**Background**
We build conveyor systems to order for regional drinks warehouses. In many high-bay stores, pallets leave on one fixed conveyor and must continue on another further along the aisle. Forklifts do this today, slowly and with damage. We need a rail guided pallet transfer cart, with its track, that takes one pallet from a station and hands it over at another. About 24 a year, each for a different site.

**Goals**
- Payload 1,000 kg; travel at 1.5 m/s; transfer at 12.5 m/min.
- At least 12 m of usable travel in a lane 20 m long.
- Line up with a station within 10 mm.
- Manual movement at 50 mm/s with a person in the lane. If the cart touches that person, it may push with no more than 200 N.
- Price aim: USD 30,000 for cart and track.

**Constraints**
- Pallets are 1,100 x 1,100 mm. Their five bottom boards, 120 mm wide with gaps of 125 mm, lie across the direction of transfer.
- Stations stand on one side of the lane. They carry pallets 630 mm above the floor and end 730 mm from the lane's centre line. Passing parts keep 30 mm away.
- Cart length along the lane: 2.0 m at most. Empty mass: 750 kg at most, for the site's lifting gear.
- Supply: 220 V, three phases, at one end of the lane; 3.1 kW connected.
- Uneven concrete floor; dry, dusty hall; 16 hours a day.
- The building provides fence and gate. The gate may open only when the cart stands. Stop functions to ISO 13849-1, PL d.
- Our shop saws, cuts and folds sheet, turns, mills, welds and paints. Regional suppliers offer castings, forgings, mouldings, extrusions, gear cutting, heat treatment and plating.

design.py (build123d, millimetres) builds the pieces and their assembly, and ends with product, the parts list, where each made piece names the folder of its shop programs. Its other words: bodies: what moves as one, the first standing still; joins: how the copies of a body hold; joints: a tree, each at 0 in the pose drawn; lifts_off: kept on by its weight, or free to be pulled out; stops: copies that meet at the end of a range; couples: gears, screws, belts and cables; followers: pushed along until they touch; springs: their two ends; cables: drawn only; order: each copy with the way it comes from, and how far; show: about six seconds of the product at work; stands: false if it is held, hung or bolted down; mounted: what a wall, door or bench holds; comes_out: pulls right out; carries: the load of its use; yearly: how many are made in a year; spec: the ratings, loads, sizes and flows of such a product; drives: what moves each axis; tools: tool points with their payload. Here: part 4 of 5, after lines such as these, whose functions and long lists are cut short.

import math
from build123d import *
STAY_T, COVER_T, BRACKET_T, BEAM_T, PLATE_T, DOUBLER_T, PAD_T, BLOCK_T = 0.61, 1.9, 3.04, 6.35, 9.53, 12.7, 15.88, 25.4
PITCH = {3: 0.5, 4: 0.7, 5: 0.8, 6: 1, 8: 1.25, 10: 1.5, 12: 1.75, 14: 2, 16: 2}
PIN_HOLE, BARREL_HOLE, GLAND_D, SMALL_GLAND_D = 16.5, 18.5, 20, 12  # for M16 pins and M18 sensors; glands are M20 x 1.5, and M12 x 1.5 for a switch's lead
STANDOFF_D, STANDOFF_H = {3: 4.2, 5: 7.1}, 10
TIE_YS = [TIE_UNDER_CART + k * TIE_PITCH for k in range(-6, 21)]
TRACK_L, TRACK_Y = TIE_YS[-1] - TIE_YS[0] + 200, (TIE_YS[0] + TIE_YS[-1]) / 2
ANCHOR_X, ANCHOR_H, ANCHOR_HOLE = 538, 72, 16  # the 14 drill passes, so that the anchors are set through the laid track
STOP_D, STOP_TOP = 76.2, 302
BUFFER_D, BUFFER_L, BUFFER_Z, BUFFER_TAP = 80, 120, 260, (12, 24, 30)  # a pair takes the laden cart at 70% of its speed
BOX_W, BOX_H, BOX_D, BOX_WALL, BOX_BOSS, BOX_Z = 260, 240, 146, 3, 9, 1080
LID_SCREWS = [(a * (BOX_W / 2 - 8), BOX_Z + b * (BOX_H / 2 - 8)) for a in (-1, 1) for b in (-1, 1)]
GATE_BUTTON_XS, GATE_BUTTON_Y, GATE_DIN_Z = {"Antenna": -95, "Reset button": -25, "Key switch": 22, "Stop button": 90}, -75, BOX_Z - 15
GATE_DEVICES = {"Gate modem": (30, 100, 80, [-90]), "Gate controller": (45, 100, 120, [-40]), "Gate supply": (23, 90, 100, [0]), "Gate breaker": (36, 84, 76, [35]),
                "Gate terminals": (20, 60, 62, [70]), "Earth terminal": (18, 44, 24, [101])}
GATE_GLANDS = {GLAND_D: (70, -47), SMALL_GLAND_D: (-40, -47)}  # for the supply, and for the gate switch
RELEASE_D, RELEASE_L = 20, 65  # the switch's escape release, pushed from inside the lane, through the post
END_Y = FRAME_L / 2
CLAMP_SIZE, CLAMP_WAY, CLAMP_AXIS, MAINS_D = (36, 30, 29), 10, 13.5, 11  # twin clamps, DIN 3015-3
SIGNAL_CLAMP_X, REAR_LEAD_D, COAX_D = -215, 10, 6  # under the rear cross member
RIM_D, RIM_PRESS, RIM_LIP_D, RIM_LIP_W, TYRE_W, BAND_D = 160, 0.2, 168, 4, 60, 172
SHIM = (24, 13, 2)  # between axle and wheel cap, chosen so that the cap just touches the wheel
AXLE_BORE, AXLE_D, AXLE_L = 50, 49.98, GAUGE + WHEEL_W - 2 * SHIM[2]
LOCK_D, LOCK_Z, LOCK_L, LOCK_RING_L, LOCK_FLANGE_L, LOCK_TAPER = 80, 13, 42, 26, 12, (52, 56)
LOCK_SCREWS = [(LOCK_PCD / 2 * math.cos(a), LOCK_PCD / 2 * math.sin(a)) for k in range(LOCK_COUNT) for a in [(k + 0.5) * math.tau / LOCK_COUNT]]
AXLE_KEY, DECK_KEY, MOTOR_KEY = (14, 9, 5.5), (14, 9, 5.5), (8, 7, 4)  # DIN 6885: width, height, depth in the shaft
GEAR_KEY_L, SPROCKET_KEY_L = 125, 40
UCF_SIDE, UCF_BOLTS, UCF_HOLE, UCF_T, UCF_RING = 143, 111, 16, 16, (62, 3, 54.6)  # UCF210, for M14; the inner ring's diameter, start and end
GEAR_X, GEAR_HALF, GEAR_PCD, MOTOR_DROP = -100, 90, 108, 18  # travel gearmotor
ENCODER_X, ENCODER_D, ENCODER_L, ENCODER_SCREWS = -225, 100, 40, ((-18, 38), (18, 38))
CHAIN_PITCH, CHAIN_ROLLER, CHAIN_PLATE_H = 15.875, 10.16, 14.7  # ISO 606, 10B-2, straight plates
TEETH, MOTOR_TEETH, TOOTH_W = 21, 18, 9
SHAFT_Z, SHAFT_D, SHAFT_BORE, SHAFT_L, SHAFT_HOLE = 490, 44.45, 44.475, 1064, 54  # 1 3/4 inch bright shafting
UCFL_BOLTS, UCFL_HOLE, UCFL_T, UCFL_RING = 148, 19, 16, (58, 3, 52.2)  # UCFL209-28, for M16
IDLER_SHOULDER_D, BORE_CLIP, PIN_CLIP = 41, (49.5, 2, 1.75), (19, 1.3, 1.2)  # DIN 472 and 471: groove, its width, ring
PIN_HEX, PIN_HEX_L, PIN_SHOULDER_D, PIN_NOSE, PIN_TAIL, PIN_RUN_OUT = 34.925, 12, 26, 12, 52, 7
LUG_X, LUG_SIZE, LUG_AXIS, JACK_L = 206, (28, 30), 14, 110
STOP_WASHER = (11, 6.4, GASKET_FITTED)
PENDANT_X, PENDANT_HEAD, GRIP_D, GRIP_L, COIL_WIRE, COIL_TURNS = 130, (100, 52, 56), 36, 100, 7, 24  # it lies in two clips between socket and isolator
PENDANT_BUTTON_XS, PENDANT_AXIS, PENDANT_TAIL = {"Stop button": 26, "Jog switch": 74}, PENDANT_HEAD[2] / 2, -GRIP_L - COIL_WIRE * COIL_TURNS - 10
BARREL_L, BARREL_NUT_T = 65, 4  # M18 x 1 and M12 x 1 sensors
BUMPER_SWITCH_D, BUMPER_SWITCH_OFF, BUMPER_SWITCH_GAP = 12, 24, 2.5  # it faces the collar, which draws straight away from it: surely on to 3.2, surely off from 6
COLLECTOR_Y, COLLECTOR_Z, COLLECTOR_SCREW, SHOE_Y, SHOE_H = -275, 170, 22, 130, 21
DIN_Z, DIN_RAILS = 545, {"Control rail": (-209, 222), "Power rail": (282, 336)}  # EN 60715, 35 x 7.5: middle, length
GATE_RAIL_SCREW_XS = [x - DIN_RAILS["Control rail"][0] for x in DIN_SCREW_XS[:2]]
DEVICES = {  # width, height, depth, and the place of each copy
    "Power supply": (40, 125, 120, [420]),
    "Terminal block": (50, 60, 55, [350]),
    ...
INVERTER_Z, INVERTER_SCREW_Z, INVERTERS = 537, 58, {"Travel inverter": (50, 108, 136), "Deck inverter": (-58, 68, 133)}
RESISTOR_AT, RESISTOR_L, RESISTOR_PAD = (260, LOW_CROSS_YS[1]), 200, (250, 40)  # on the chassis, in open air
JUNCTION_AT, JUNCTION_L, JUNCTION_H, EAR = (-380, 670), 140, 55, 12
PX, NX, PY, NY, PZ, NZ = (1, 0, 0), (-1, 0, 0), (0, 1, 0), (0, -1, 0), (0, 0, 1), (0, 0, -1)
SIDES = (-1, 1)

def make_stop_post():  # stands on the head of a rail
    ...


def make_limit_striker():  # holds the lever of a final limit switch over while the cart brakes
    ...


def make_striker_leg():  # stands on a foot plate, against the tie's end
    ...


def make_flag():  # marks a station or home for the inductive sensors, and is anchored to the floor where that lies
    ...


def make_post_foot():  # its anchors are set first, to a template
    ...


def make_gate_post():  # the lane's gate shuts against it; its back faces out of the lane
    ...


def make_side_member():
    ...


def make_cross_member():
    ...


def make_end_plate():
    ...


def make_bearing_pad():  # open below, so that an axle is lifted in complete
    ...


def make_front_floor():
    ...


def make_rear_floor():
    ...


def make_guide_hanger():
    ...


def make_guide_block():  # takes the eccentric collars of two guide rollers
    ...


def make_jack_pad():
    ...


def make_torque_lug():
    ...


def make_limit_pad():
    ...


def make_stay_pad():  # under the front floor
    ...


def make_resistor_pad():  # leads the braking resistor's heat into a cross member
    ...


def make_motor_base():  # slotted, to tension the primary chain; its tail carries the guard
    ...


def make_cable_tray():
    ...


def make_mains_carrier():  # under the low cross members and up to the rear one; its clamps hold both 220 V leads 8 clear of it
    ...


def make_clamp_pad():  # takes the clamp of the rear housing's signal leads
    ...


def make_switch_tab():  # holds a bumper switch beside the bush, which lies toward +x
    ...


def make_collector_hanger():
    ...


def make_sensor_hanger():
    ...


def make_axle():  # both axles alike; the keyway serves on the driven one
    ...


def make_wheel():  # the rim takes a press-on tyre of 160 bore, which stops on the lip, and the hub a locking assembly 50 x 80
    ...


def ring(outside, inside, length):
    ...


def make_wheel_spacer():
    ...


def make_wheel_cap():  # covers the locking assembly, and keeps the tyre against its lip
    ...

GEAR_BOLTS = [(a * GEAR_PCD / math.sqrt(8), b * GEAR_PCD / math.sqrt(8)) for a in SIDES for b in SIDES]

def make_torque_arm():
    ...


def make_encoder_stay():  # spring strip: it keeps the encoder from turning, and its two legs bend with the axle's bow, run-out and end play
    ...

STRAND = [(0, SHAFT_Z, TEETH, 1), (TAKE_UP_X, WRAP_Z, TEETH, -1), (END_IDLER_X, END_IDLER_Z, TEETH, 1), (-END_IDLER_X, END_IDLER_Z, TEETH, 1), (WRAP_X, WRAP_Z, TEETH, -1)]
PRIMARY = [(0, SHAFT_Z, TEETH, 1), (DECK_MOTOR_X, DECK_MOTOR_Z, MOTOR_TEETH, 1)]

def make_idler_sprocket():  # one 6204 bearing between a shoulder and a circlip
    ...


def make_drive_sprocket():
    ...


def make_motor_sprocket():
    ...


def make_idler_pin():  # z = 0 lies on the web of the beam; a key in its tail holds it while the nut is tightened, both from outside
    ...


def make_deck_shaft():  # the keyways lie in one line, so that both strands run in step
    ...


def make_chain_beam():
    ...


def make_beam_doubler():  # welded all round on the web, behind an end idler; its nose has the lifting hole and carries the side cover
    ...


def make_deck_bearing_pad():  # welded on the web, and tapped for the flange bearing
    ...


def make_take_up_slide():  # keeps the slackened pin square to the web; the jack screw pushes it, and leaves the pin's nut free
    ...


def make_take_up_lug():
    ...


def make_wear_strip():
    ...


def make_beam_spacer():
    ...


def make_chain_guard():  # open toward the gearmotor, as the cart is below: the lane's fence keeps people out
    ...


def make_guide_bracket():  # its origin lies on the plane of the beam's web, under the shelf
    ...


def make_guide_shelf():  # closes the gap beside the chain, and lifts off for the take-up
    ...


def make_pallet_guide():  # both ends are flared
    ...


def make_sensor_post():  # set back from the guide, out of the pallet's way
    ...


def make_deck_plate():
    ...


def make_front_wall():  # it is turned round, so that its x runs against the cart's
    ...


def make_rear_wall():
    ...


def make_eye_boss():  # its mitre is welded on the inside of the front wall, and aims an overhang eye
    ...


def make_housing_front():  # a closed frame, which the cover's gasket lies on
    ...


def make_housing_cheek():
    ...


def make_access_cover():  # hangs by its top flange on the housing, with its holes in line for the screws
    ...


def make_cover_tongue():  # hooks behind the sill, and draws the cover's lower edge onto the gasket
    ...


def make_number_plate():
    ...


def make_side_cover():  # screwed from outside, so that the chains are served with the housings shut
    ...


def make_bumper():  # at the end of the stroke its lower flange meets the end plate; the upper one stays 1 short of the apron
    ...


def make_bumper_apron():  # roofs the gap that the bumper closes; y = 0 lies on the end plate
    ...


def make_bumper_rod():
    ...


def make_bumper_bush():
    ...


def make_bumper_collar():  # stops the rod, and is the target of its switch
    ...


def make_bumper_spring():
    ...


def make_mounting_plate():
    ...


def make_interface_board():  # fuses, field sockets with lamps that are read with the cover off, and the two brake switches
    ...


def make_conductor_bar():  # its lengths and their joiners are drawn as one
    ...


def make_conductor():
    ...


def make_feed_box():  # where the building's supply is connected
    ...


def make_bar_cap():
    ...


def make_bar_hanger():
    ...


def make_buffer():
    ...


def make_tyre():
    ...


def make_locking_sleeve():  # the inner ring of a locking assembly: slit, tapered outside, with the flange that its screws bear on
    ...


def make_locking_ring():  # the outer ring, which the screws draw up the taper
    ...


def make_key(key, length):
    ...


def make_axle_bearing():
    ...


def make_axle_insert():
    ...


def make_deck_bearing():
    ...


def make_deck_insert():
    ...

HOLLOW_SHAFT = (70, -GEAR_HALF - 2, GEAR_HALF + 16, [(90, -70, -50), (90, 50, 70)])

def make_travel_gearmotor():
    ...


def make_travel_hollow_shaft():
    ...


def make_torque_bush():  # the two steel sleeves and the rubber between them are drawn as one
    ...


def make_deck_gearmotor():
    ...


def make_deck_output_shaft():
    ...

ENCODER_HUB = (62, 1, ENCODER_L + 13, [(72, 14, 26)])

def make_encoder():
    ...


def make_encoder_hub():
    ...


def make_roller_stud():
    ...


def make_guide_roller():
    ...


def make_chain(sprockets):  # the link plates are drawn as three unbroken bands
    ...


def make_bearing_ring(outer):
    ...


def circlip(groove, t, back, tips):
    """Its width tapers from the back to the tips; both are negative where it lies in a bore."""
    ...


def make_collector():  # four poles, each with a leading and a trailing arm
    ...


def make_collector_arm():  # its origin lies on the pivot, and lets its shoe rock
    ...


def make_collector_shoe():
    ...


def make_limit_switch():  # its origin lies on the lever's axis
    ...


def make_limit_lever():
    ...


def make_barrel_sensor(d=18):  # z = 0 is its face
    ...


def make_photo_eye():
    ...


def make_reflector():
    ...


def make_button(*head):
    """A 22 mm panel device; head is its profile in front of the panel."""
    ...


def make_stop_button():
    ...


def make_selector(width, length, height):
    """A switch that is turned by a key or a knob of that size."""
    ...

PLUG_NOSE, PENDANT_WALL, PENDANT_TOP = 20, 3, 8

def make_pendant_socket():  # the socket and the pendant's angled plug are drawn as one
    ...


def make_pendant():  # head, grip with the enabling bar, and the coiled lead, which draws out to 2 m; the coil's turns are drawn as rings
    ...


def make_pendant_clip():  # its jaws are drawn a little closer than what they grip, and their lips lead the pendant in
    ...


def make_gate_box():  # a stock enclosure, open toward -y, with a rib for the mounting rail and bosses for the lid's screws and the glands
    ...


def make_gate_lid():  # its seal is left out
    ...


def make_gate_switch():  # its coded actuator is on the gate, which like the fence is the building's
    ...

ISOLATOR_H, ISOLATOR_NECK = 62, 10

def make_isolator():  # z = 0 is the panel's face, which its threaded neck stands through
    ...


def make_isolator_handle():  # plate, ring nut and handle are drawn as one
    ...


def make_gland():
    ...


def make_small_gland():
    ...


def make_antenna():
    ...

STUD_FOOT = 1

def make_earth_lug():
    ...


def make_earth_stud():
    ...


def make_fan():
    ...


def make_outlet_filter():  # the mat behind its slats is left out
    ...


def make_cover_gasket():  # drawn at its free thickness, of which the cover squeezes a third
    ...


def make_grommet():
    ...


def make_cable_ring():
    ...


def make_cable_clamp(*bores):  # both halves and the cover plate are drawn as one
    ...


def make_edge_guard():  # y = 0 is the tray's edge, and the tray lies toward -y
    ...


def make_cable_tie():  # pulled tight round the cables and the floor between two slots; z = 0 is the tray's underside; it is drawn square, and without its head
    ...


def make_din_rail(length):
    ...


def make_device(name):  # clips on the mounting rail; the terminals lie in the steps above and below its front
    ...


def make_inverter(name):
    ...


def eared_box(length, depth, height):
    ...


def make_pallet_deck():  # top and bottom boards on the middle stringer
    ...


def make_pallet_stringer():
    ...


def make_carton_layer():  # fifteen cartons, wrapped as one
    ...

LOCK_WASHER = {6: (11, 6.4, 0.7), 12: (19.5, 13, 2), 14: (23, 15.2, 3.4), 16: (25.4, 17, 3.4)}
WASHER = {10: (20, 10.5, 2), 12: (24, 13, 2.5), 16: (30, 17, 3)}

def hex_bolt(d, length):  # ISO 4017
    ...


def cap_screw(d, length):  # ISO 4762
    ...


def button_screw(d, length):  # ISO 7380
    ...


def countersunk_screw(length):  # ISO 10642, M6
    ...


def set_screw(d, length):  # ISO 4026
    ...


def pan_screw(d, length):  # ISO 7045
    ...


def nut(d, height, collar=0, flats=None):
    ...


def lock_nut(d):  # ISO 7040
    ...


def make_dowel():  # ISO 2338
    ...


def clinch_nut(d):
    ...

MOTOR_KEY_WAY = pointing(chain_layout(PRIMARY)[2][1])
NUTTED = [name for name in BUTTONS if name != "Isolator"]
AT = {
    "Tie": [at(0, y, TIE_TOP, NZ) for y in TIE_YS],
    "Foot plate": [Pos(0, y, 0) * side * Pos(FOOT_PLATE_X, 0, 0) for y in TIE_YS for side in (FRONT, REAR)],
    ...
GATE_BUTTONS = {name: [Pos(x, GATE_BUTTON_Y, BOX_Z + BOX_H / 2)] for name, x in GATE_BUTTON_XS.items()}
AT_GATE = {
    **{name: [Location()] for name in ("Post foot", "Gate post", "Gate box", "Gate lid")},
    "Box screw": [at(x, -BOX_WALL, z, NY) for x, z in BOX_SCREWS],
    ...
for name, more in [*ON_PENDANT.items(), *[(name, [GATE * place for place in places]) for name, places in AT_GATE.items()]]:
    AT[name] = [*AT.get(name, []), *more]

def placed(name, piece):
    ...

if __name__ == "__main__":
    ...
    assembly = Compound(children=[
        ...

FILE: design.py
        *placed("Bar hanger", make_bar_hanger()),  # Bar hanger
        *placed("Hanger screw", pan_screw(4, 12)),  # Hanger screw
        *placed("Conductor bar", make_conductor_bar()),  # Conductor bar
        *placed("Conductor", make_conductor()),  # Conductor
        *placed("Feed box", make_feed_box()),  # Feed box
        *placed("Bar cap", make_bar_cap()),  # Bar cap
        *placed("Stop post", make_stop_post()),  # Stop post
        *placed("Buffer", make_buffer()),  # Buffer
        *placed("Limit striker", make_limit_striker()),  # Limit striker
        *placed("Striker leg", make_striker_leg()),  # Striker leg
        *placed("Flag", make_flag()),  # Flag
        *placed("Post foot", make_post_foot()),  # Post foot
        *placed("Gate post", make_gate_post()),  # Gate post
        *placed("Gate box", make_gate_box()),  # Gate box
        *placed("Gate lid", make_gate_lid()),  # Gate lid
        *placed("Lid screw", pan_screw(4, 16)),  # Lid screw
        *placed("Gate breaker", make_device("Gate breaker")),  # Gate breaker
        *placed("Gate terminals", make_device("Gate terminals")),  # Gate terminals
        *placed("Earth terminal", make_device("Earth terminal")),  # Earth terminal
        *placed("Gate supply", make_device("Gate supply")),  # Gate supply
        *placed("Gate controller", make_device("Gate controller")),  # Gate controller
        *placed("Gate modem", make_device("Gate modem")),  # Gate modem
        *placed("Gate switch", make_gate_switch()),  # Gate switch
        *placed("Gate switch screw", pan_screw(4, 30)),  # Gate switch screw
        *placed("Side member", make_side_member()),  # Side member
        *placed("Cross member", make_cross_member()),  # Cross member
        *placed("End plate", make_end_plate()),  # End plate
        *placed("Bearing pad", make_bearing_pad()),  # Bearing pad
        *placed("Front floor", make_front_floor()),  # Front floor
        *placed("Rear floor", make_rear_floor()),  # Rear floor
        *placed("Guide hanger", make_guide_hanger()),  # Guide hanger
        *placed("Guide block", make_guide_block()),  # Guide block
        *placed("Jack pad", make_jack_pad()),  # Jack pad
        *placed("Torque lug", make_torque_lug()),  # Torque lug
        *placed("Limit pad", make_limit_pad()),  # Limit pad
        *placed("Stay pad", make_stay_pad()),  # Stay pad
        *placed("Resistor pad", make_resistor_pad()),  # Resistor pad
        *placed("Motor base", make_motor_base()),  # Motor base
        *placed("Cable tray", make_cable_tray()),  # Cable tray
        *placed("Edge guard", make_edge_guard()),  # Edge guard
        *placed("Cable tie", make_cable_tie()),  # Cable tie
        *placed("Mains carrier", make_mains_carrier()),  # Mains carrier
        *placed("Clamp pad", make_clamp_pad()),  # Clamp pad
        *placed("Mains clamp", make_cable_clamp(MAINS_D, MAINS_D)),  # Mains clamp
        *placed("Signal clamp", make_cable_clamp(REAR_LEAD_D, COAX_D)),  # Signal clamp
        *placed("Clamp bolt", hex_bolt(6, 35)),  # Clamp bolt
        *placed("Switch tab", make_switch_tab()),  # Switch tab
        *placed("Collector hanger", make_collector_hanger()),  # Collector hanger
        *placed("Sensor hanger", make_sensor_hanger()),  # Sensor hanger
        *placed("Axle", make_axle()),  # Axle
        *placed("Wheel", make_wheel()),  # Wheel
        *placed("Tyre", make_tyre()),  # Tyre
        *placed("Tyre band", ring(BAND_D, RIM_D, TYRE_W)),  # Tyre band
        *placed("Locking sleeve", make_locking_sleeve()),  # Locking sleeve
        *placed("Locking ring", make_locking_ring()),  # Locking ring
        *placed("Locking screw", cap_screw(8, 30)),  # Locking screw
        *placed("Wheel spacer", make_wheel_spacer()),  # Wheel spacer
        *placed("Wheel shim", ring(*SHIM)),  # Wheel shim
        *placed("Wheel cap", make_wheel_cap()),  # Wheel cap
        *placed("Wheel lock washer", ring(*LOCK_WASHER[12])),  # Wheel lock washer
        *placed("Wheel bolt", hex_bolt(12, 35)),  # Wheel bolt
        *placed("Axle bearing", make_axle_bearing()),  # Axle bearing
        *placed("Axle insert", make_axle_insert()),  # Axle insert
        *placed("Bearing lock washer", ring(*LOCK_WASHER[14])),  # Bearing lock washer
        *placed("Axle bearing bolt", hex_bolt(14, 35)),  # Axle bearing bolt
        *placed("Bearing dowel", make_dowel()),  # Bearing dowel
        *placed("Axle set screw", set_screw(8, 8)),  # Axle set screw
        *placed("Travel gearmotor", make_travel_gearmotor()),  # Travel gearmotor
        *placed("Travel hollow shaft", make_travel_hollow_shaft()),  # Travel hollow shaft
        *placed("Gearmotor key", make_key(AXLE_KEY, GEAR_KEY_L)),  # Gearmotor key
        *placed("Gearmotor set screw", set_screw(8, 10)),  # Gearmotor set screw
        *placed("Torque arm", make_torque_arm()),  # Torque arm
        *placed("Torque arm bolt", hex_bolt(10, 25)),  # Torque arm bolt
        *placed("Torque bush", make_torque_bush()),  # Torque bush
        *placed("Torque pin", hex_bolt(12, 60)),  # Torque pin
        *placed("Torque washer", ring(*WASHER[12])),  # Torque washer
        *placed("Torque nut", lock_nut(12)),  # Torque nut
        *placed("Encoder", make_encoder()),  # Encoder
        *placed("Encoder hub", make_encoder_hub()),  # Encoder hub
        *placed("Encoder set screw", set_screw(8, 8)),  # Encoder set screw
        *placed("Encoder stay", make_encoder_stay()),  # Encoder stay
        *placed("Encoder screw", pan_screw(4, 8)),  # Encoder screw
        *placed("Stay screw", pan_screw(4, 8)),  # Stay screw
        *placed("Roller stud", make_roller_stud()),  # Roller stud
        *placed("Guide roller", make_guide_roller()),  # Guide roller
        *placed("Roller nut", nut(24, 12)),  # Roller nut
        *placed("Chain beam", make_chain_beam()),  # Chain beam
        *placed("Beam doubler", make_beam_doubler()),  # Beam doubler
        *placed("Deck bearing pad", make_deck_bearing_pad()),  # Deck bearing pad
        *placed("Take up slide", make_take_up_slide()),  # Take up slide
        *placed("Take up lug", make_take_up_lug()),  # Take up lug
        *placed("Jack screw", hex_bolt(10, JACK_L)),  # Jack screw
        *placed("Jack nut", nut(10, 5)),  # Jack nut
        *placed("Wear strip", make_wear_strip()),  # Wear strip
        *placed("Strip screw", countersunk_screw(16)),  # Strip screw
        *placed("Idler sprocket", make_idler_sprocket()),  # Idler sprocket
        *placed("Idler outer ring", make_bearing_ring(True)),  # Idler outer ring
        *placed("Idler inner ring", make_bearing_ring(False)),  # Idler inner ring
        *placed("Bore circlip", circlip(BORE_CLIP[0], BORE_CLIP[2], -4.4, -3)),  # Bore circlip
        *placed("Pin circlip", circlip(PIN_CLIP[0], PIN_CLIP[2], 2.6, 1.4)),  # Pin circlip
        *placed("Idler pin", make_idler_pin()),  # Idler pin
        *placed("Idler washer", ring(*WASHER[16])),  # Idler washer
        *placed("Idler nut", lock_nut(16)),  # Idler nut
        *placed("Deck shaft", make_deck_shaft()),  # Deck shaft
        *placed("Deck key", make_key(DECK_KEY, SPROCKET_KEY_L)),  # Deck key
        *placed("Drive sprocket", make_drive_sprocket()),  # Drive sprocket
        *placed("Sprocket set screw", set_screw(6, 10)),  # Sprocket set screw
        *placed("Deck bearing", make_deck_bearing()),  # Deck bearing
        *placed("Deck insert", make_deck_insert()),  # Deck insert
        *placed("Deck set screw", set_screw(8, 8)),  # Deck set screw
        *placed("Deck lock washer", ring(*LOCK_WASHER[16])),  # Deck lock washer
        *placed("Deck bearing bolt", hex_bolt(16, 35)),  # Deck bearing bolt
        *placed("Beam spacer", make_beam_spacer()),  # Beam spacer
        *placed("Spacer bolt", hex_bolt(12, 40)),  # Spacer bolt
        *placed("Beam bolt", hex_bolt(12, 30)),  # Beam bolt
        *placed("Beam nut", lock_nut(12)),  # Beam nut
        *placed("Conveyor chain", make_chain(STRAND)),  # Conveyor chain
        *placed("Deck gearmotor", make_deck_gearmotor()),  # Deck gearmotor
        *placed("Deck output shaft", make_deck_output_shaft()),  # Deck output shaft
        *placed("Motor key", make_key(MOTOR_KEY, SPROCKET_KEY_L)),  # Motor key
        *placed("Motor sprocket", make_motor_sprocket()),  # Motor sprocket
        *placed("Motor bolt", hex_bolt(10, 40)),  # Motor bolt
        *placed("Motor washer", ring(*WASHER[10])),  # Motor washer
        *placed("Motor nut", lock_nut(10)),  # Motor nut
        *placed("Primary chain", make_chain(PRIMARY)),  # Primary chain
        *placed("Chain guard", make_chain_guard()),  # Chain guard
        *placed("Guard screw", button_screw(6, 10)),  # Guard screw
        *placed("Guide bracket", make_guide_bracket()),  # Guide bracket
        *placed("Guide shelf", make_guide_shelf()),  # Guide shelf
        *placed("Guide screw", button_screw(8, 20)),  # Guide screw
        *placed("Pallet guide", make_pallet_guide()),  # Pallet guide
        *placed("Sensor post", make_sensor_post()),  # Sensor post
        *placed("Photo eye", make_photo_eye()),  # Photo eye
        *placed("Reflector", make_reflector()),  # Reflector
        *placed("Eye screw", pan_screw(3, 16)),  # Eye screw
        *placed("Deck plate", make_deck_plate()),  # Deck plate
        *placed("Deck screw", button_screw(6, 10)),  # Deck screw
        *placed("Front wall", make_front_wall()),  # Front wall
        *placed("Rear wall", make_rear_wall()),  # Rear wall
        *placed("Eye boss", make_eye_boss()),  # Eye boss
        *placed("Housing front", make_housing_front()),  # Housing front
        *placed("Housing cheek", make_housing_cheek()),  # Housing cheek
        *placed("Housing lock washer", ring(*LOCK_WASHER[6])),  # Housing lock washer
        *placed("Housing bolt", hex_bolt(6, 10)),  # Housing bolt
        *placed("Access cover", make_access_cover()),  # Access cover
        *placed("Cover tongue", make_cover_tongue()),  # Cover tongue
        *placed("Cover gasket", make_cover_gasket()),  # Cover gasket
        *placed("Stop washer", ring(*STOP_WASHER)),  # Stop washer
        *placed("Cover screw", button_screw(6, 12)),  # Cover screw
        *placed("Cover nut", clinch_nut(6)),  # Cover nut
        *placed("Number plate", make_number_plate()),  # Number plate
        *placed("Side cover", make_side_cover()),  # Side cover
        *placed("Side screw", button_screw(6, 12)),  # Side screw
        *placed("Bumper", make_bumper()),  # Bumper
        *placed("Bumper apron", make_bumper_apron()),  # Bumper apron
        *placed("Apron screw", pan_screw(5, 10)),  # Apron screw
        *placed("Bumper rod", make_bumper_rod()),  # Bumper rod
        *placed("Bumper screw", button_screw(8, 12)),  # Bumper screw
        *placed("Bumper spring", make_bumper_spring()),  # Bumper spring
        *placed("Bumper bush", make_bumper_bush()),  # Bumper bush
        *placed("Bumper collar", make_bumper_collar()),  # Bumper collar
        *placed("Collar screw", cap_screw(8, 25)),  # Collar screw
        *placed("Collector", make_collector()),  # Collector
        *placed("Collector arm", make_collector_arm()),  # Collector arm
        *placed("Collector shoe", make_collector_shoe()),  # Collector shoe
        *placed("Collector screw", hex_bolt(6, 20)),  # Collector screw
        *placed("Limit switch", make_limit_switch()),  # Limit switch
        *placed("Limit lever", make_limit_lever()),  # Limit lever
        *placed("Limit screw", cap_screw(5, 45)),  # Limit screw
        *placed("Station sensor", make_barrel_sensor()),  # Station sensor
        *placed("Station nut", nut(18, BARREL_NUT_T)),  # Station nut
        *placed("Bumper switch", make_barrel_sensor(BUMPER_SWITCH_D)),  # Bumper switch
        *placed("Switch nut", nut(BUMPER_SWITCH_D, BARREL_NUT_T, flats=17)),  # Switch nut
        *placed("Overhang eye", make_barrel_sensor()),  # Overhang eye
        *placed("Overhang nut", nut(18, BARREL_NUT_T)),  # Overhang nut
        *placed("Stop button", make_stop_button()),  # Stop button
        *placed("Reset button", make_button((27, 10), (22, 10), (22, 9), (0, 9))),  # Reset button
        *placed("Key switch", make_selector(2.5, 22, 26)),  # Key switch
        *placed("Jog switch", make_selector(8, 24, 14)),  # Jog switch
        *placed("Pendant", make_pendant()),  # Pendant
        *placed("Pendant socket", make_pendant_socket()),  # Pendant socket
        *placed("Pendant clip", make_pendant_clip()),  # Pendant clip
        *placed("Clip screw", pan_screw(4, 6)),  # Clip screw
        *placed("Clip nut", clinch_nut(4)),  # Clip nut
        *placed("Flashing buzzer", make_button((27, 12), (20, 15), (0, 15))),  # Flashing buzzer
        *placed("Isolator handle", make_isolator_handle()),  # Isolator handle
        *placed("Isolator", make_isolator()),  # Isolator
        *placed("Button nut", nut(22, 6)),  # Button nut
        *placed("Gland", make_gland()),  # Gland
        *placed("Small gland", make_small_gland()),  # Small gland
        *placed("Antenna", make_antenna()),  # Antenna
        *placed("Earth lock washer", ring(*LOCK_WASHER[6])),  # Earth lock washer
        *placed("Earth stud", make_earth_stud()),  # Earth stud
        *placed("Earth lug", make_earth_lug()),  # Earth lug
        *placed("Earth screw", hex_bolt(6, 10)),  # Earth screw
        *placed("Earth nut", lock_nut(6)),  # Earth nut
        *placed("Fan", make_fan()),  # Fan
        *placed("Fan screw", pan_screw(4, 30)),  # Fan screw
        *placed("Outlet filter", make_outlet_filter()),  # Outlet filter
        *placed("Outlet screw", pan_screw(4, 16)),  # Outlet screw
        *placed("Grommet", make_grommet()),  # Grommet
        *placed("Cable ring", make_cable_ring()),  # Cable ring
        *placed("Mounting plate", make_mounting_plate()),  # Mounting plate
        *placed("Plate nut", clinch_nut(4)),  # Plate nut
        *placed("Plate standoff", ring(STANDOFF_D[5], 5, STANDOFF_H)),  # Plate standoff
        *placed("Plate screw", pan_screw(5, 10)),  # Plate screw
        *placed("Control rail", make_din_rail(DIN_RAILS["Control rail"][1])),  # Control rail
        *placed("Power rail", make_din_rail(DIN_RAILS["Power rail"][1])),  # Power rail
        *placed("Rail screw", pan_screw(4, 6)),  # Rail screw
        *placed("Power supply", make_device("Power supply")),  # Power supply
        *placed("Terminal block", make_device("Terminal block")),  # Terminal block
        *placed("Breaker", make_device("Breaker")),  # Breaker
        *placed("Contactor", make_device("Contactor")),  # Contactor
        *placed("Safety controller", make_device("Safety controller")),  # Safety controller
        *placed("Radio modem", make_device("Radio modem")),  # Radio modem
        *placed("PLC", make_device("PLC")),  # PLC
        *placed("Travel inverter", make_inverter("Travel inverter")),  # Travel inverter
        *placed("Deck inverter", make_inverter("Deck inverter")),  # Deck inverter
        *placed("Inverter screw", pan_screw(4, 8)),  # Inverter screw
        *placed("Interface board", make_interface_board()),  # Interface board
        *placed("Board standoff", ring(STANDOFF_D[3], 3, STANDOFF_H)),  # Board standoff
        *placed("Board screw", pan_screw(3, 6)),  # Board screw
        *placed("Braking resistor", eared_box(RESISTOR_L, 30, 60)),  # Braking resistor
        *placed("Junction box", eared_box(JUNCTION_L, 80, JUNCTION_H)),  # Junction box
        *placed("Box screw", pan_screw(5, 10)),  # Box screw
        *placed("Pallet deck", make_pallet_deck()),  # Pallet deck
        *placed("Pallet stringer", make_pallet_stringer()),  # Pallet stringer
        *placed("Carton layer", make_carton_layer()),  # Carton layer
    ])


# What the product is made of

RED, GREY, ZINC, STEEL, BLACK = "#e0381c paint", "#b8b6ac paint", "zinc steel", "steel", "black plastic"
MILD, SHEET, C45 = "mild steel S235", "steel DC01", "steel C45"
MADE = {
    (MILD, "#e08a12 paint"): ["Tie", "Anchor sleeve", "Stop post", "Limit striker", "Striker leg", "Flag", "Post foot", "Gate post"],
    (MILD, "#6f6b68 paint"): ["Foot plate"],
    (MILD, GREY): ["Side member", "Cross member", "End plate", "Bearing pad", "Front floor", "Rear floor", "Guide hanger", "Guide block", "Jack pad", "Torque lug", "Limit pad",
                   "Stay pad", "Resistor pad", "Motor base", "Cable tray", "Mains carrier", "Clamp pad", "Switch tab", "Collector hanger", "Sensor hanger",
                   "Torque arm", "Guide shelf", "Pallet guide", "Sensor post", "Beam spacer"],
    (MILD, RED): ["Chain beam", "Beam doubler", "Deck bearing pad", "Take up lug", "Guide bracket", "Housing cheek", "Eye boss", "Cover tongue", "Bumper"],
    (SHEET, RED): ["Front wall", "Rear wall", "Housing front", "Access cover", "Side cover", "Bumper apron"],
    (MILD, "#46423f paint"): ["Deck plate"],
    (SHEET, "yellow paint"): ["Chain guard"],
    ("stainless spring steel 301", "stainless steel"): ["Encoder stay"],
    ("galvanised steel DX51D", ZINC): ["Mounting plate"],
    (MILD, ZINC): ["Wheel spacer", "Wheel cap", "Take up slide", "Bumper collar"],
    (C45, STEEL): ["Axle", "Deck shaft"],
    (C45, "blackened steel"): ["Wheel", "Idler sprocket", "Drive sprocket", "Motor sprocket", "Idler pin"],
    ("stainless steel 304", "stainless steel"): ["Bumper rod", "Bumper spring"],
    ("phosphor bronze", "bronze"): ["Bumper bush"],
    ("HDPE", "#2c2c2c plastic"): ["Wear strip"],
    ("PET", "#2452a8 plastic"): ["Number plate"],
    ("FR4", "green plastic"): ["Interface board"],
}
STANDARD = {
    "ISO4017 M16x35": ["Deck bearing bolt"], "ISO4017 M14x35": ["Axle bearing bolt"], "ISO2338 6x30": ["Bearing dowel"],
    "ISO4017 M12x60": ["Torque pin"], "ISO4017 M12x40": ["Spacer bolt"], "ISO4017 M12x35": ["Wheel bolt"], "ISO4017 M12x30": ["Beam bolt"],
    "ISO4017 M10x110": ["Jack screw"], "ISO4017 M10x40": ["Motor bolt"], "ISO4017 M10x25": ["Torque arm bolt"],
    "ISO4017 M6x35": ["Clamp bolt"], "ISO4017 M6x20": ["Collector screw"], "ISO4017 M6x10": ["Housing bolt", "Earth screw"],
    "ISO4762 M8x30": ["Locking screw"], "ISO4762 M8x25": ["Collar screw"], "ISO4762 M5x45": ["Limit screw"], "ISO10642 M6x16": ["Strip screw"],
    "ISO7380 M8x20": ["Guide screw"], "ISO7380 M8x12": ["Bumper screw"], "ISO7380 M6x12": ["Cover screw", "Side screw"], "ISO7380 M6x10": ["Guard screw", "Deck screw"],
    "ISO7045 M5x10": ["Box screw", "Apron screw", "Plate screw"], "ISO7045 M4x30": ["Fan screw", "Gate switch screw"],
    "ISO7045 M4x16": ["Outlet screw", "Lid screw"], "ISO7045 M4x12": ["Hanger screw"], "ISO7045 M4x8": ["Encoder screw", "Stay screw", "Inverter screw"],
    "ISO7045 M4x6": ["Rail screw", "Clip screw"], "ISO7045 M3x16": ["Eye screw"], "ISO7045 M3x6": ["Board screw"],
    "ISO4026 M8x10": ["Gearmotor set screw"], "ISO4026 M8x8": ["Axle set screw", "Encoder set screw", "Deck set screw"], "ISO4026 M6x10": ["Sprocket set screw"],
    "ISO7040 M16": ["Idler nut"], "ISO7040 M12": ["Torque nut", "Beam nut"], "ISO7040 M10": ["Motor nut"], "ISO7040 M6": ["Earth nut"],
    "ISO4035 M24x1.5": ["Roller nut"], "ISO4035 M10": ["Jack nut"],
    "ISO7089 M16": ["Idler washer"], "ISO7089 M12": ["Torque washer"], "ISO7089 M10": ["Motor washer"],
    "CLINCH M6": ["Cover nut"], "CLINCH M4": ["Plate nut", "Clip nut"], "STANDOFF M5x10": ["Plate standoff"], "STANDOFF M3x10": ["Board standoff"],
    "BEARING 6204": ["Idler outer ring", "Idler inner ring"],
}


def bought(name, material, finish, grams, *threads, **more):
    return {"bought": name, "material": material, "finish": finish, "grams": grams, **({"threads": list(threads)} if threads else {}), **more}


def thread(male, d, start, end, pitch=None):
    return {"male": male, "d": d, "pitch": pitch or PITCH[d], "from": list(start), "to": list(end)}


def along_z(male, d, z0, z1, pitch=None):
    return thread(male, d, (0, 0, z0), (0, 0, z1), pitch)


def set_screw_hole(ring_sizes, bore):
    d, _, end = ring_sizes[:3]
    return thread(False, 8, (d / 2, 0, end - 6), (bore / 2, 0, end - 6))


MADE_MORE = {"Idler pin": {"threads": [along_z(True, 16, -PIN_TAIL, -PIN_RUN_OUT)]}, "Encoder stay": {"flexible": True}}
TYRE_UNIT = "press-on tyre 200/60-160, polyurethane cast on a steel band"
BAR_UNIT = "insulated conductor bar, 4 poles, 600 V 60 A"
TRAVEL_UNIT = "helical-bevel gearbox 12:1, hollow shaft 50, with brake motor 220 V 2.2 kW 1750 rpm, brake 24 V 20 N m with hand release, IP54"
DECK_UNIT = "helical gearbox 40:1, foot mounted, with brake motor 220 V 0.75 kW 1750 rpm, brake 24 V 10 N m, IP54"
ENCODER_UNIT, LIMIT_UNIT = "absolute multiturn safety encoder, PL d, hollow shaft 50, 24 V, RS-485 and sin/cos", "limit switch with rod lever, 2 NC, 24 V"
COLLECTOR_UNIT, PALLET_UNIT = "tandem current collector with sprung arms and cable gland, 4 poles, 30 A", "wooden pallet 1100 x 1100"
LOCK_UNIT, MODEM_UNIT = "self-centring keyless locking assembly 50 x 80, 2000 N m with 8 screws M8 at 41 N m", "radio modem 2.4 GHz, 24 V, two ports, rail clip"
BARREL, PANEL_THREAD = along_z(True, 18, 0, BARREL_L - 9, 1), along_z(True, 22, -15, 0, 1.5)
MOTOR_PAINT, DEVICE_GREY = "#56708a paint", "#c9cbcc plastic"
UNITS = {
    "Rail": bought("light rail GB/T 11264, 22 kg/m, in weldable Q235", MILD, "#6f6b68 paint", round(22.3 * TRACK_L)),
    "Anchor": bought("bonded floor anchor M12", MILD, ZINC, 64, along_z(True, 12, 0, ANCHOR_H)),
    "Anchor nut": bought("serrated flange nut DIN 6923 M12", MILD, ZINC, 20, along_z(False, 12, 0, 12)),
    "Conductor bar": bought(BAR_UNIT, "PVC", "#b9562a plastic", round(1.7 * TRACK_L)),
    "Conductor": bought(BAR_UNIT, "copper", "copper", round(0.29 * TRACK_L)),
    "Feed box": bought("push-on end feed box for a 4-pole conductor bar", "PVC", DEVICE_GREY, 400),
    "Bar cap": bought("push-on end cap for a 4-pole conductor bar", "PVC", DEVICE_GREY, 35),
    "Bar hanger": bought("snap-in hanger clip for a 4-pole conductor bar", "PA6", BLACK, 45),
    "Buffer": bought("cellular polyurethane buffer 80 x 120 with M12 stud, 500 J in 90 of stroke", "TPU", "#c8b46a plastic", 450, along_z(True, 12, -20, 0)),
    "Tyre": bought(TYRE_UNIT, "TPU", "#b8a88a plastic", 590),
    "Tyre band": bought(TYRE_UNIT, MILD, STEEL, 1470),
    "Wheel lock washer": bought("wedge lock washer M12, a pair", "steel C45", ZINC, 3),
    "Bearing lock washer": bought("wedge lock washer M14, a pair", "steel C45", ZINC, 6),
    "Deck lock washer": bought("wedge lock washer M16, a pair", "steel C45", ZINC, 7),
    "Wheel shim": bought("shim washers 13 x 24, a pack of 2 mm", SHEET, STEEL, 5),
    "Locking sleeve": bought(LOCK_UNIT, C45, STEEL, 320),
    "Locking ring": bought(LOCK_UNIT, C45, STEEL, 470, *[thread(False, 8, (x, y, LOCK_RING_L), (x, y, 0)) for x, y in LOCK_SCREWS]),
    "Gearmotor key": bought("parallel key DIN 6885 A 14 x 9 x 125", C45, STEEL, 120),
    "Deck key": bought("parallel key DIN 6885 A 14 x 9 x 40", C45, STEEL, 37),
    "Motor key": bought("parallel key DIN 6885 A 8 x 7 x 40", C45, STEEL, 17),
    "Axle bearing": bought("flange ball bearing unit UCF210", "cast iron", GREY, 2000),
    "Axle insert": bought("flange ball bearing unit UCF210", "bearing steel 100Cr6", STEEL, 500, set_screw_hole(UCF_RING, AXLE_BORE)),
    "Deck bearing": bought("flange ball bearing unit UCFL209-28", "cast iron", GREY, 1450),
    "Deck insert": bought("flange ball bearing unit UCFL209-28", "bearing steel 100Cr6", STEEL, 450, set_screw_hole(UCFL_RING, SHAFT_BORE)),
    "Travel gearmotor": bought(TRAVEL_UNIT, "cast iron", MOTOR_PAINT, 41000, *[thread(False, 10, (-GEAR_HALF, y, z), (20 - GEAR_HALF, y, z)) for y, z in GEAR_BOLTS]),
    "Travel hollow shaft": bought(TRAVEL_UNIT, C45, STEEL, 4000, thread(False, 8, (0, HOLLOW_SHAFT[0] / 2, HOLLOW_SHAFT[2] - 8), (0, AXLE_BORE / 2, HOLLOW_SHAFT[2] - 8))),
    "Torque bush": bought("rubber-metal bush 12 x 25 x 24/28", MILD, "blackened steel", 50),
    "Deck gearmotor": bought(DECK_UNIT, "cast iron", MOTOR_PAINT, 23000),
    "Deck output shaft": bought(DECK_UNIT, C45, STEEL, 1000),
    "Encoder": bought(ENCODER_UNIT, "aluminium A380", "black paint", 550, *[thread(False, 4, (0, y, z), (9, y, z)) for y, z in ENCODER_SCREWS]),
    "Encoder hub": bought(ENCODER_UNIT, "stainless steel 304", "stainless steel", 300, set_screw_hole(ENCODER_HUB, AXLE_BORE)),
    "Roller stud": bought("cam follower bearing KRE 62 with eccentric collar", "bearing steel 100Cr6", STEEL, 380, along_z(True, 24, 22, 49, 1.5)),
    "Guide roller": bought("cam follower bearing KRE 62 with eccentric collar", "bearing steel 100Cr6", STEEL, 420),
    "Conveyor chain": bought("roller chain 10B-2, straight plates, 174 links", C45, "blackened steel", 5300),
    "Primary chain": bought("roller chain 10B-2, 56 links", C45, "blackened steel", 1600),
    "Bore circlip": bought("retaining clip for bores, DIN 472 47 x 1.75", "spring steel", "blackened steel", 7, flexible=True),
    "Pin circlip": bought("retaining clip for shafts, DIN 471 20 x 1.2", "spring steel", "blackened steel", 1.2, flexible=True),
    "Collector": bought(COLLECTOR_UNIT, "PA6-GF30", BLACK, 420, *[thread(False, 6, (s * COLLECTOR_SCREW, 0, 0), (s * COLLECTOR_SCREW, 0, -18)) for s in SIDES]),
    "Collector arm": bought(COLLECTOR_UNIT, "PA6-GF30", BLACK, 35),
    "Collector shoe": bought(COLLECTOR_UNIT, "copper", "copper", 40),
    "Limit switch": bought(LIMIT_UNIT, "aluminium A380", "#6e8796 paint", 260),
    "Limit lever": bought(LIMIT_UNIT, "stainless steel 304", "stainless steel", 50),
    "Station sensor": bought("inductive sensor M18 x 1, 24 V, range 12", "brass C360", "chrome", 60, BARREL),
    "Bumper switch": bought("inductive safety switch M12 x 1, flush, 24 V, range 4, on to 3.2, off from 6, two outputs", "brass C360", "chrome", 35, along_z(True, BUMPER_SWITCH_D, 0, BARREL_L - 9, 1)),
    "Switch nut": bought("thin nut M12 x 1", "brass C360", "chrome", 4, along_z(False, BUMPER_SWITCH_D, 0, BARREL_NUT_T, 1)),
    "Overhang eye": bought("diffuse photo sensor M18 x 1 with background suppression, 24 V, range 150", "brass C360", "chrome", 50, BARREL),
    **{name: bought("thin nut M18 x 1", "brass C360", "chrome", 8, along_z(False, 18, 0, BARREL_NUT_T, 1)) for name in ("Station nut", "Overhang nut")},
    "Photo eye": bought("flat retro-reflective photo sensor with M8 plug, 24 V", "ABS", BLACK, 20),
    "Reflector": bought("prism reflector 38", "acrylic", "#7a3a34 plastic", 10),
    "Stop button": bought("emergency stop button 22 mm, 2 NC, 24 V", "PA6", "red plastic", 60, PANEL_THREAD),
    "Reset button": bought("push button 22 mm, 1 NO, 24 V", "PA6", "blue plastic", 35, PANEL_THREAD),
    "Key switch": bought("key switch 22 mm, 2 NO, 24 V, keyed alike, key trapped when on", "PA6", BLACK, 60, PANEL_THREAD),
    "Jog switch": bought("selector switch 22 mm, sprung to the middle, 2 NO each way, 24 V", "PA6", BLACK, 50, PANEL_THREAD),
    "Pendant": bought("pendant with three-position enabling switch, 2 channels, 24 V, two 22 mm ways, coiled lead of 12 cores", "PA6", "yellow plastic", 650,
                      *[thread(False, 22, (x, 0, PENDANT_HEAD[2]), (x, 0, PENDANT_HEAD[2] - PENDANT_TOP), 1.5) for x in PENDANT_BUTTON_XS.values()]),
    "Pendant socket": bought("panel socket 22 mm with keyed angled plug, 12 poles", "brass C360", "chrome", 110, PANEL_THREAD),
    "Pendant clip": bought("tool clip for 36 mm, screw fixing", "spring steel", ZINC, 11, flexible=True),
    "Gate box": bought("enclosure 260 x 240 x 150, IP65, base", "PC V0", DEVICE_GREY, 900,
                       *[thread(False, 4, (x, -BOX_D, z), (x, 20 - BOX_D, z)) for x, z in LID_SCREWS],
                       *[thread(False, 4, (x, -BOX_BOSS, GATE_DIN_Z), (x, 7 - BOX_BOSS, GATE_DIN_Z)) for x in GATE_RAIL_SCREW_XS],
                       *[thread(False, d, (x, y, BOX_Z - BOX_H / 2), (x, y, BOX_Z - BOX_H / 2 + BOX_BOSS), 1.5) for d, (x, y) in GATE_GLANDS.items()]),
    "Gate lid": bought("enclosure 260 x 240 x 150, IP65, lid", "PC V0", DEVICE_GREY, 225),
    "Gate breaker": bought("circuit breaker, 2 poles, 2 A, rail clip", "PA6 V0", "white plastic", 230),

    "Gate terminals": bought("terminal block, 2 poles and earth, 4 mm2, rail clip", "PA6 V0", DEVICE_GREY, 45),
    "Earth terminal": bought("bare earth terminal, 4 mm2, rail clip", "brass C360", "brass", 60),
    "Gate supply": bought("power supply 220 V to 24 V 1 A, double insulated, rail clip", "PC V0", DEVICE_GREY, 190),
    "Gate controller": bought("safety controller, 24 V, 12 inputs, test outputs, safe network protocol, rail clip", "PC V0", "yellow plastic", 230),
    "Gate switch": bought("coded safety switch with guard lock of 1000 N and escape release, 24 V, two outputs", "PBT-GF30", "yellow plastic", 160),
    "Isolator handle": bought("padlockable handle, 22 mm fixing", "PA6", "red plastic", 45, along_z(False, 22, 0, ISOLATOR_NECK + 3, 1.5)),
    "Isolator": bought("isolator switch, 3 poles and earth terminal, 32 A, with shrouds", "PA6 V0", DEVICE_GREY, 200, along_z(True, 22, -COVER_T, ISOLATOR_NECK, 1.5)),
    "Flashing buzzer": bought("flashing buzzer 22 mm, 24 V 0.5 W", "PC", "#f0a020 plastic", 30, PANEL_THREAD),
    "Button nut": bought("panel nut M22 x 1.5", "PA6", BLACK, 3, along_z(False, 22, 0, 6, 1.5)),
    "Gland": bought("cable gland M20 x 1.5", "PA6", BLACK, 12, along_z(True, 20, -8, 0, 1.5)),
    "Small gland": bought("cable gland M12 x 1.5", "PA6", BLACK, 3.5, along_z(True, SMALL_GLAND_D, -8, 0, 1.5)),
    "Antenna": bought("stub antenna 2.4 GHz, M22 x 1.5 foot", "ABS", BLACK, 60, PANEL_THREAD),
    **{name: bought("serrated lock washer DIN 6798 A M6", "spring steel", ZINC, 0.35) for name in ("Earth lock washer", "Housing lock washer")},
    "Earth stud": bought("earthing weld stud M6 x 12 with a 12 mm flange", MILD, "copper", 3.2, along_z(True, 6, STUD_FOOT, 12)),
    "Earth lug": bought("ring terminal M6 for 4 mm2", "copper", "copper", 2.5),
    "Fan": bought("fan 80 x 80 x 25 with finger guard and filter mat, 24 V 3 W, 50 m3/h", "PBT-GF30", BLACK, 85),
    "Outlet filter": bought("outlet grille 80 x 80 with filter mat", "ABS V0", BLACK, 35),
    "Cover gasket": bought("self-adhesive gasket strip 10 x 3, closed-cell EPDM foam", "foam", "black rubber", 14),
    "Stop washer": bought("self-adhesive spacer washer 11 x 6.4 x 2", "PA6", BLACK, 0.15),
    "Grommet": bought("grommet for a 10 mm hole", "rubber", "black rubber", 1),
    "Cable ring": bought("self-adhesive cable ring 84 x 44", "PA6", DEVICE_GREY, 18),
    "Mains clamp": bought("twin cable clamp DIN 3015-3, 11 and 11, with cover plate", "PP", BLACK, 35),
    "Signal clamp": bought("twin cable clamp DIN 3015-3, 10 and 6, with cover plate", "PP", BLACK, 37),
    "Edge guard": bought("clip-on edge guard strip for sheet of 1 to 2 mm", "PVC", BLACK, 5),
    "Cable tie": bought("cable tie 4.8 x 200", "PA6", BLACK, 1.2, flexible=True),
    **{name: bought(f"mounting rail EN 60715 35 x 7.5, {length} long", SHEET, ZINC, round(0.33 * length)) for name, (_, length) in DIN_RAILS.items()},
    "Power supply": bought("power supply 220 V to 24 V 5 A, rail clip", "aluminium 5052-H32", "aluminium", 600),
    "Terminal block": bought("terminal block, 3 poles and earth, 6 mm2, rail clip", "PA6 V0", DEVICE_GREY, 120),
    "Breaker": bought("circuit breaker, 3 poles, 20 A, rail clip", "PA6 V0", "white plastic", 350),
    "Contactor": bought("contactor, 4 poles and mirror contact, 18 A, coil 24 V, rail clip", "PA6 V0", "#55585c plastic", 480),
    "Safety controller": bought("safety controller with sin/cos speed and direction monitor, 24 V, 32 inputs, 8 outputs, test outputs, RS-485, safe network protocol, rail clip", "PC V0", "yellow plastic", 420),
    **{name: bought(MODEM_UNIT, "PC V0", "#35507a plastic", 200) for name in ("Radio modem", "Gate modem")},
    "PLC": bought("PLC 24 V, 16 inputs, 8 outputs, RS-485, rail clip", "PC V0", "#3a3d40 plastic", 450),
    "Travel inverter": bought("inverter 220 V 2.2 kW 10 A with heat sink, fan and two-channel safe torque off", "PC V0", "#2e3033 plastic", 1400),
    "Deck inverter": bought("inverter 220 V 0.75 kW 4.2 A with heat sink, fan and two-channel safe torque off", "PC V0", "#2e3033 plastic", 1000),
    "Braking resistor": bought("braking resistor 60 ohm 300 W in an aluminium case, IP54, with thermal switch", "aluminium 6063-T6", "aluminium", 750),
    "Junction box": bought("junction box with 26 terminals, IP65", "PC", DEVICE_GREY, 300),
    "Pallet deck": bought(PALLET_UNIT, "pine", "#8a7458 paint", 22000, prop=True),
    "Pallet stringer": bought(PALLET_UNIT, "pine", "#86bfdc paint", 2400, prop=True),
    "Carton layer": bought("layer of 15 drink cartons", "card", "#b99c68 paint", 100000, prop=True),
}


def every(*names):
    return [f"{name}-{k + 1}" for name in names for k in range(len(AT[name]))]


def at_gate(*names):
    return [copy for name in names for copy in every(name)[-len(AT_GATE[name]):]]


def aboard(*names):
    return [copy for copy in every(*names) if copy not in at_gate(*AT_GATE)]


def share(part, parts, *names):
    """Of each piece's copies, those that belong to one of several like assemblies."""
    return [copy for name in names for size in [len(AT[name]) // parts] for copy in every(name)[part * size:(part + 1) * size]]


def paired(kind, many, few):
    """Joins each copy of many to the copy of few that it is listed with."""
    many, few = (every(n) if isinstance(n, str) else n for n in (many, few))
    return [[copy, few[k * len(few) // len(many)], kind] for k, copy in enumerate(many)]


def to_all(kind, some, others):
    return [[a, b, kind] for a in some for b in others]


# Bodies and joints

AXLE_PIECES = ("Axle", "Wheel", "Tyre", "Tyre band", "Locking sleeve", "Locking ring", "Locking screw", "Wheel spacer", "Wheel shim", "Wheel cap", "Wheel lock washer", "Wheel bolt",
               "Axle insert", "Axle set screw")
TRACK = every("Tie", "Foot plate", "Anchor sleeve", "Rail", "Anchor", "Anchor nut", "Bar hanger", "Hanger screw", "Conductor bar", "Conductor", "Feed box", "Bar cap",
              "Stop post", "Buffer", "Limit striker", "Striker leg", "Flag") + ["Earth stud-3", "Earth lug-6", "Earth nut-3"] + at_gate(*AT_GATE)
END_NAMES = ("front", "rear")
IDLER_NAMES = [f"{end} {name} idler" for end in END_NAMES for name in ("take-up", "slack end", "far end", "wrap")]
ROLLER_NAMES = [f"{end} {side} roller" for end in END_NAMES for side in ("outer", "inner")]
ARM_NAMES = [f"{end} arm {pole}" for pole in ("L1", "L2", "L3", "PE") for end in END_NAMES]
MOVING = {
    "idle axle": share(0, 2, *AXLE_PIECES) + every("Encoder hub", "Encoder set screw"),
    "drive axle": share(1, 2, *AXLE_PIECES) + every("Travel hollow shaft", "Gearmotor key", "Gearmotor set screw"),
    **{name: share(k, 4, "Guide roller") for k, name in enumerate(ROLLER_NAMES)},
    "deck shaft": every("Deck shaft", "Deck key", "Drive sprocket", "Deck insert", "Deck set screw") + every("Sprocket set screw")[:3],
    "deck motor": every("Deck output shaft", "Motor key", "Motor sprocket") + every("Sprocket set screw")[3:],
    **{name: share(k, 8, "Idler sprocket", "Idler outer ring", "Bore circlip") for k, name in enumerate(IDLER_NAMES)},
    **{f"{end} bumper": share(k, 2, "Bumper", "Bumper rod", "Bumper screw", "Bumper collar", "Collar screw") for k, end in enumerate(END_NAMES)},
    **{f"{end} limit": share(k, 2, "Limit lever") for k, end in enumerate(END_NAMES)},
    **{name: share(k, 8, "Collector arm", "Collector shoe") for k, name in enumerate(ARM_NAMES)},
    "pallet": every("Pallet deck", "Pallet stringer", "Carton layer"),
}
ELSEWHERE = {*TRACK, *(copy for body in MOVING.values() for copy in body)}
TRAVEL = [y - e * (STOP_D / 2 + BUFFER_L + END_Y) for y, e in ((TIE_YS[0], -1), (TIE_YS[-1], 1))]
TRANSFER = 1500
FEED = TEETH * CHAIN_PITCH / 360  # of chain, for one degree of the deck shaft


def point(place, *local):
    return [round(v, 3) for v in (place * Pos(*local or (0, 0, 0))).position]


def hinge(name, place, axis, **more):
    return {"name": name, "type": "hinge", "on": "cart", "moves": name, "at": point(place), "axis": list(axis), **more}


# Order of assembly

def put(way, travel, *copies):
    return {"put": list(copies), "from": list(way), "travel": travel}


def one_by_one(way, travel, *copies):
    return [put(way, travel, copy) for copy in copies]


def own_axis(copy):
    name, _, number = copy.rpartition("-")
    return Plane(AT[name][int(number) - 1]).z_dir


def axial(travel, *copies):
    """Screws, nuts and the like come along their own axes: from +z, or from -z if travel is negative."""
    ways = {}
    for copy in copies:
        way = own_axis(copy) * math.copysign(1, travel)
        ways.setdefault((copy.rpartition("-")[0], tuple(round(v, 5) + 0 for v in way)), []).append(copy)
    return [put(way, abs(travel), *some) for (_, way), some in ways.items()]


def round_about(copy, travel, *then):
    """Comes by a corner, and along its own axis at the last."""
    return {"put": [copy], "path": [[round(v * travel, 2) + 0 for v in own_axis(copy)], *[list(move) for move in then]]}


def first(*copies):
    return {"put": list(copies)}


def group(name, *steps):
    return {"group": name, "steps": list(steps)}


def axle_steps(k):
    sets = lambda *names: share(k, 2, *names)
    if k:
        middle = [put(PZ, 20, "Gearmotor key-1"), put(NX, 520, "Travel gearmotor-1", "Travel hollow shaft-1"), *axial(20, "Gearmotor set screw-1"),
                  put(NX, 320, "@torque arm"), *axial(30, *every("Torque arm bolt"))]
    else:
        middle = [put(NX, 330, "Encoder-1", "Encoder hub-1"), *axial(15, "Encoder set screw-1"), put(NX, 30, "Encoder stay-1"), *axial(12, *every("Encoder screw"))]
    return group(f"{END_NAMES[k]} axle", first(*sets("Axle")), *middle,
                 *[put(way, 160, housing, insert) for way, housing, insert in zip((NX, PX), sets("Axle bearing"), sets("Axle insert"))],
                 *axial(100, *sets("Wheel spacer")), put(NX, 80, f"@wheel {2 * k + 1}"), put(PX, 80, f"@wheel {2 * k + 2}"),
                 *[put(way, 60, sleeve, wedge) for way, sleeve, wedge in zip((NX, PX), sets("Locking sleeve"), sets("Locking ring"))])


def idler_steps(k):
    sprocket, outer, inner, bore_clip, pin, pin_clip = share(k, 8, "Idler sprocket", "Idler outer ring", "Idler inner ring", "Bore circlip", "Idler pin", "Pin circlip")
    inward = PY if k < 4 else NY
    return group(f"idler {k + 1}", first(sprocket), put(inward, 35, outer, inner), put(inward, 20, bore_clip), *axial(-45, pin), put(inward, 20, pin_clip))


def beam_steps(k):
    sets = lambda *names: share(k, 2, *names)
    out, inward = (NY, PY) if k == 0 else (PY, NY)
    return group(f"{END_NAMES[k]} beam", first(*sets("Chain beam")), put(out, 30, *sets("Beam doubler", "Deck bearing pad", "Take up lug", "Guide bracket")),
                 put(PZ, 20, *sets("Wear strip")), *axial(25, *sets("Strip screw")), put(out, 50, *sets("Deck bearing", "Deck insert")), *axial(40, *sets("Deck lock washer", "Deck bearing bolt")),
                 put(inward, 130, *[f"@idler {4 * k + n}" for n in (1, 2, 3, 4)]), put(out, 50, *sets("Take up slide")), *axial(50, *sets("Idler washer", "Idler nut")),
                 *axial(25, *sets("Jack nut")), *axial(60, *sets("Jack screw")))


def guide_steps(k):
    sets = lambda *names: share(k, 2, *names)
    return group(f"{END_NAMES[k]} guide", first(*sets("Guide shelf")), put(PZ, 30, *sets("Pallet guide", "Sensor post")),
                 *axial(20, *every(("Photo eye", "Reflector")[k])), *axial(20, *sets("Eye screw")))


def earth_stud_steps(k):
    return axial(15, f"Earth stud-{k + 1}", f"Earth lug-{k + 4}", f"Earth nut-{k + 1}")


def housing_steps(k):
    sets = lambda *names: share(k, 2, *names)
    out, cheeks, nuts = (NY, PY)[k], sets("Housing cheek"), aboard("Button nut")
    front_nut = nuts.pop(1)
    if k:
        standoffs = axial(8, *every("Clip nut"))
        fittings = [*axial(50, *[f"{name}-1" for name in NUTTED]), *[round_about(copy, 110, (0, 200, 0)) for copy in nuts],
                    {"put": ["Isolator-1"], "path": [[0, 0, -110], [0, 200, 0]]}, *axial(20, "Isolator handle-1"), put(PY, 200, *every("Cable ring")[4:]),
                    *axial(15, *every("Pendant clip", "Clip screw"))]
    else:
        standoffs = [put(NY, 40, *every("Eye boss")), *axial(-15, *every("Plate standoff"))]
        fittings = [*axial(50, "Stop button-2"), round_about(front_nut, 50, (0, 0, -110), (60, 0, 0), (0, -200, 0)),
                    *axial(-70, *every("Overhang eye")), *[round_about(nut, 60, (0, 0, -100), (0, -200, 0)) for nut in every("Overhang nut")],
                    *axial(10, *every("Grommet")), {"put": every("Cable ring")[:4], "path": [[0, -5, 0], [0, 0, -90], [0, -200, 0]]}]
    return group(f"{END_NAMES[k]} housing", first(("Front wall-1", "Rear wall-1")[k]), *standoffs, put(out, 120, f"@{END_NAMES[k]} frame"),
                 put((PX, NX)[k], 30, cheeks[0]), put((NX, PX)[k], 30, cheeks[1]), *fittings, put(out, 30, *sets("Cover gasket")), *axial(10, *sets("Stop washer")))


ORDER = [
    # The track is welded in sections, which are joined on site; here it is laid as one
    group("ladder", first(*every("Tie")), put(NZ, 50, *every("Anchor sleeve")), put(NZ, 20, *every("Foot plate")), *one_by_one(PZ, 100, *every("Rail")),
          put(PZ, 100, *every("Stop post", "Striker leg")), put(PZ, 30, *every("Limit striker")), *earth_stud_steps(2)),
    # The track is lined up with the stations and shimmed level, and only then is the floor drilled, through its holes
    group("gate box", first("Gate box-1"), *axial(50, *at_gate(*GATE_BUTTONS)), *[round_about(copy, 50, (-120, 0, 0)) for copy in at_gate("Button nut")],
          *axial(15, *at_gate("Gland", "Small gland")), put(NX, 150, *at_gate("Control rail")), *axial(12, *at_gate("Rail screw")), put(NX, 150, *every(*GATE_DEVICES))),
    group("gate post", first("Post foot-1"), put(PZ, 30, "Gate post-1"), put(NX, 30, "@gate box"), put(NX, RELEASE_L + 10, *at_gate("Gate switch", "Mains clamp")),
          *axial(160, *at_gate("Box screw")), *axial(40, *at_gate("Gate switch screw", "Clamp bolt")), put(NX, 20, "Gate lid-1"), *axial(20, *every("Lid screw"))),
    first("@ladder"), put(PZ, 100, *every("Anchor")), put(PZ, 100, *every("Flag")), put(PZ, 100, "@gate post"),
    *axial(75, *every("Anchor nut")), *axial(35, *every("Buffer", "Bar hanger", "Hanger screw")), put(PZ, 100, *every("Conductor bar", "Conductor")),
    put(NY, 50, "Feed box-1"), put(PY, 50, "Bar cap-1"),
    *[group(f"wheel {k}", first(f"Wheel-{k}"), put(own_axis(f"Tyre-{k}"), 70, f"Tyre-{k}", f"Tyre band-{k}")) for k in range(1, 5)],
    group("torque arm", first("Torque arm-1"), put(PX, 30, "Torque bush-1")),
    *[axle_steps(k) for k in range(2)],
    *[idler_steps(k) for k in range(8)],
    *[beam_steps(k) for k in range(2)],
    group("deck", first("Deck shaft-1"), put(NZ, 15, "Deck key-3"), put(NY, 250, "Drive sprocket-3"), put(NZ, 15, "Deck key-1", "Deck key-2"),
          put(NY, 150, "Drive sprocket-1"), put(PY, 150, "Drive sprocket-2"), *axial(20, *every("Sprocket set screw")[:3]), put(NY, 150, "@front beam"),
          put(PY, 100, *every("Beam spacer")), put(PY, 150, "@rear beam"), *axial(45, *every("Spacer bolt")), *axial(12, *every("Deck set screw")),
          {"put": every("Conveyor chain"), "in_place": "opened"}),
    group("deck drive", first("Deck gearmotor-1", "Deck output shaft-1"), put(MOTOR_KEY_WAY, 15, "Motor key-1"), put(NY, 60, "Motor sprocket-1"), *axial(20, "Sprocket set screw-4")),
    *[guide_steps(k) for k in range(2)],
    *[group(f"{end} frame", first(f"Housing front-{k + 1}"), *axial(8, *share(k, 2, "Cover nut"))) for k, end in enumerate(END_NAMES)],
    *[housing_steps(k) for k in range(2)],
    *[group(f"{end} cover", first(f"Access cover-{k + 1}"), put((PY, NY)[k], 20, *share(k, 2, "Cover tongue")), *axial(10, *every("Number plate")[k:]), *earth_stud_steps(k))
      for k, end in enumerate(END_NAMES)],
    *[group(f"{end} bumper", first(f"Bumper-{k + 1}"), *axial(70, *share(k, 2, "Bumper rod")), *axial(20, *share(k, 2, "Bumper screw")), *axial(185, *share(k, 2, "Bumper spring")))
      for k, end in enumerate(END_NAMES)],
    group("panel", first("Mounting plate-1"), *axial(-15, *every("Board standoff")), *axial(8, *every("Plate nut")), put(NY, 20, *aboard(*DIN_RAILS)), *axial(12, *aboard("Rail screw")),
          put(NY, 20, *every(*INVERTERS)), *axial(12, *every("Inverter screw")), put(NY, 20, *every(*DEVICES)), put(NY, 20, "Interface board-1"), *axial(10, *every("Board screw"))),
    group("pendant", first("Pendant-1"), *axial(50, "Stop button-3", "Jog switch-1")),
    group("cart",
          first("Side member-1"), put(PX, 100, *every("Cross member")), put(PX, 100, "Side member-2"), put(NY, 50, "End plate-1"), put(PY, 50, "End plate-2"),
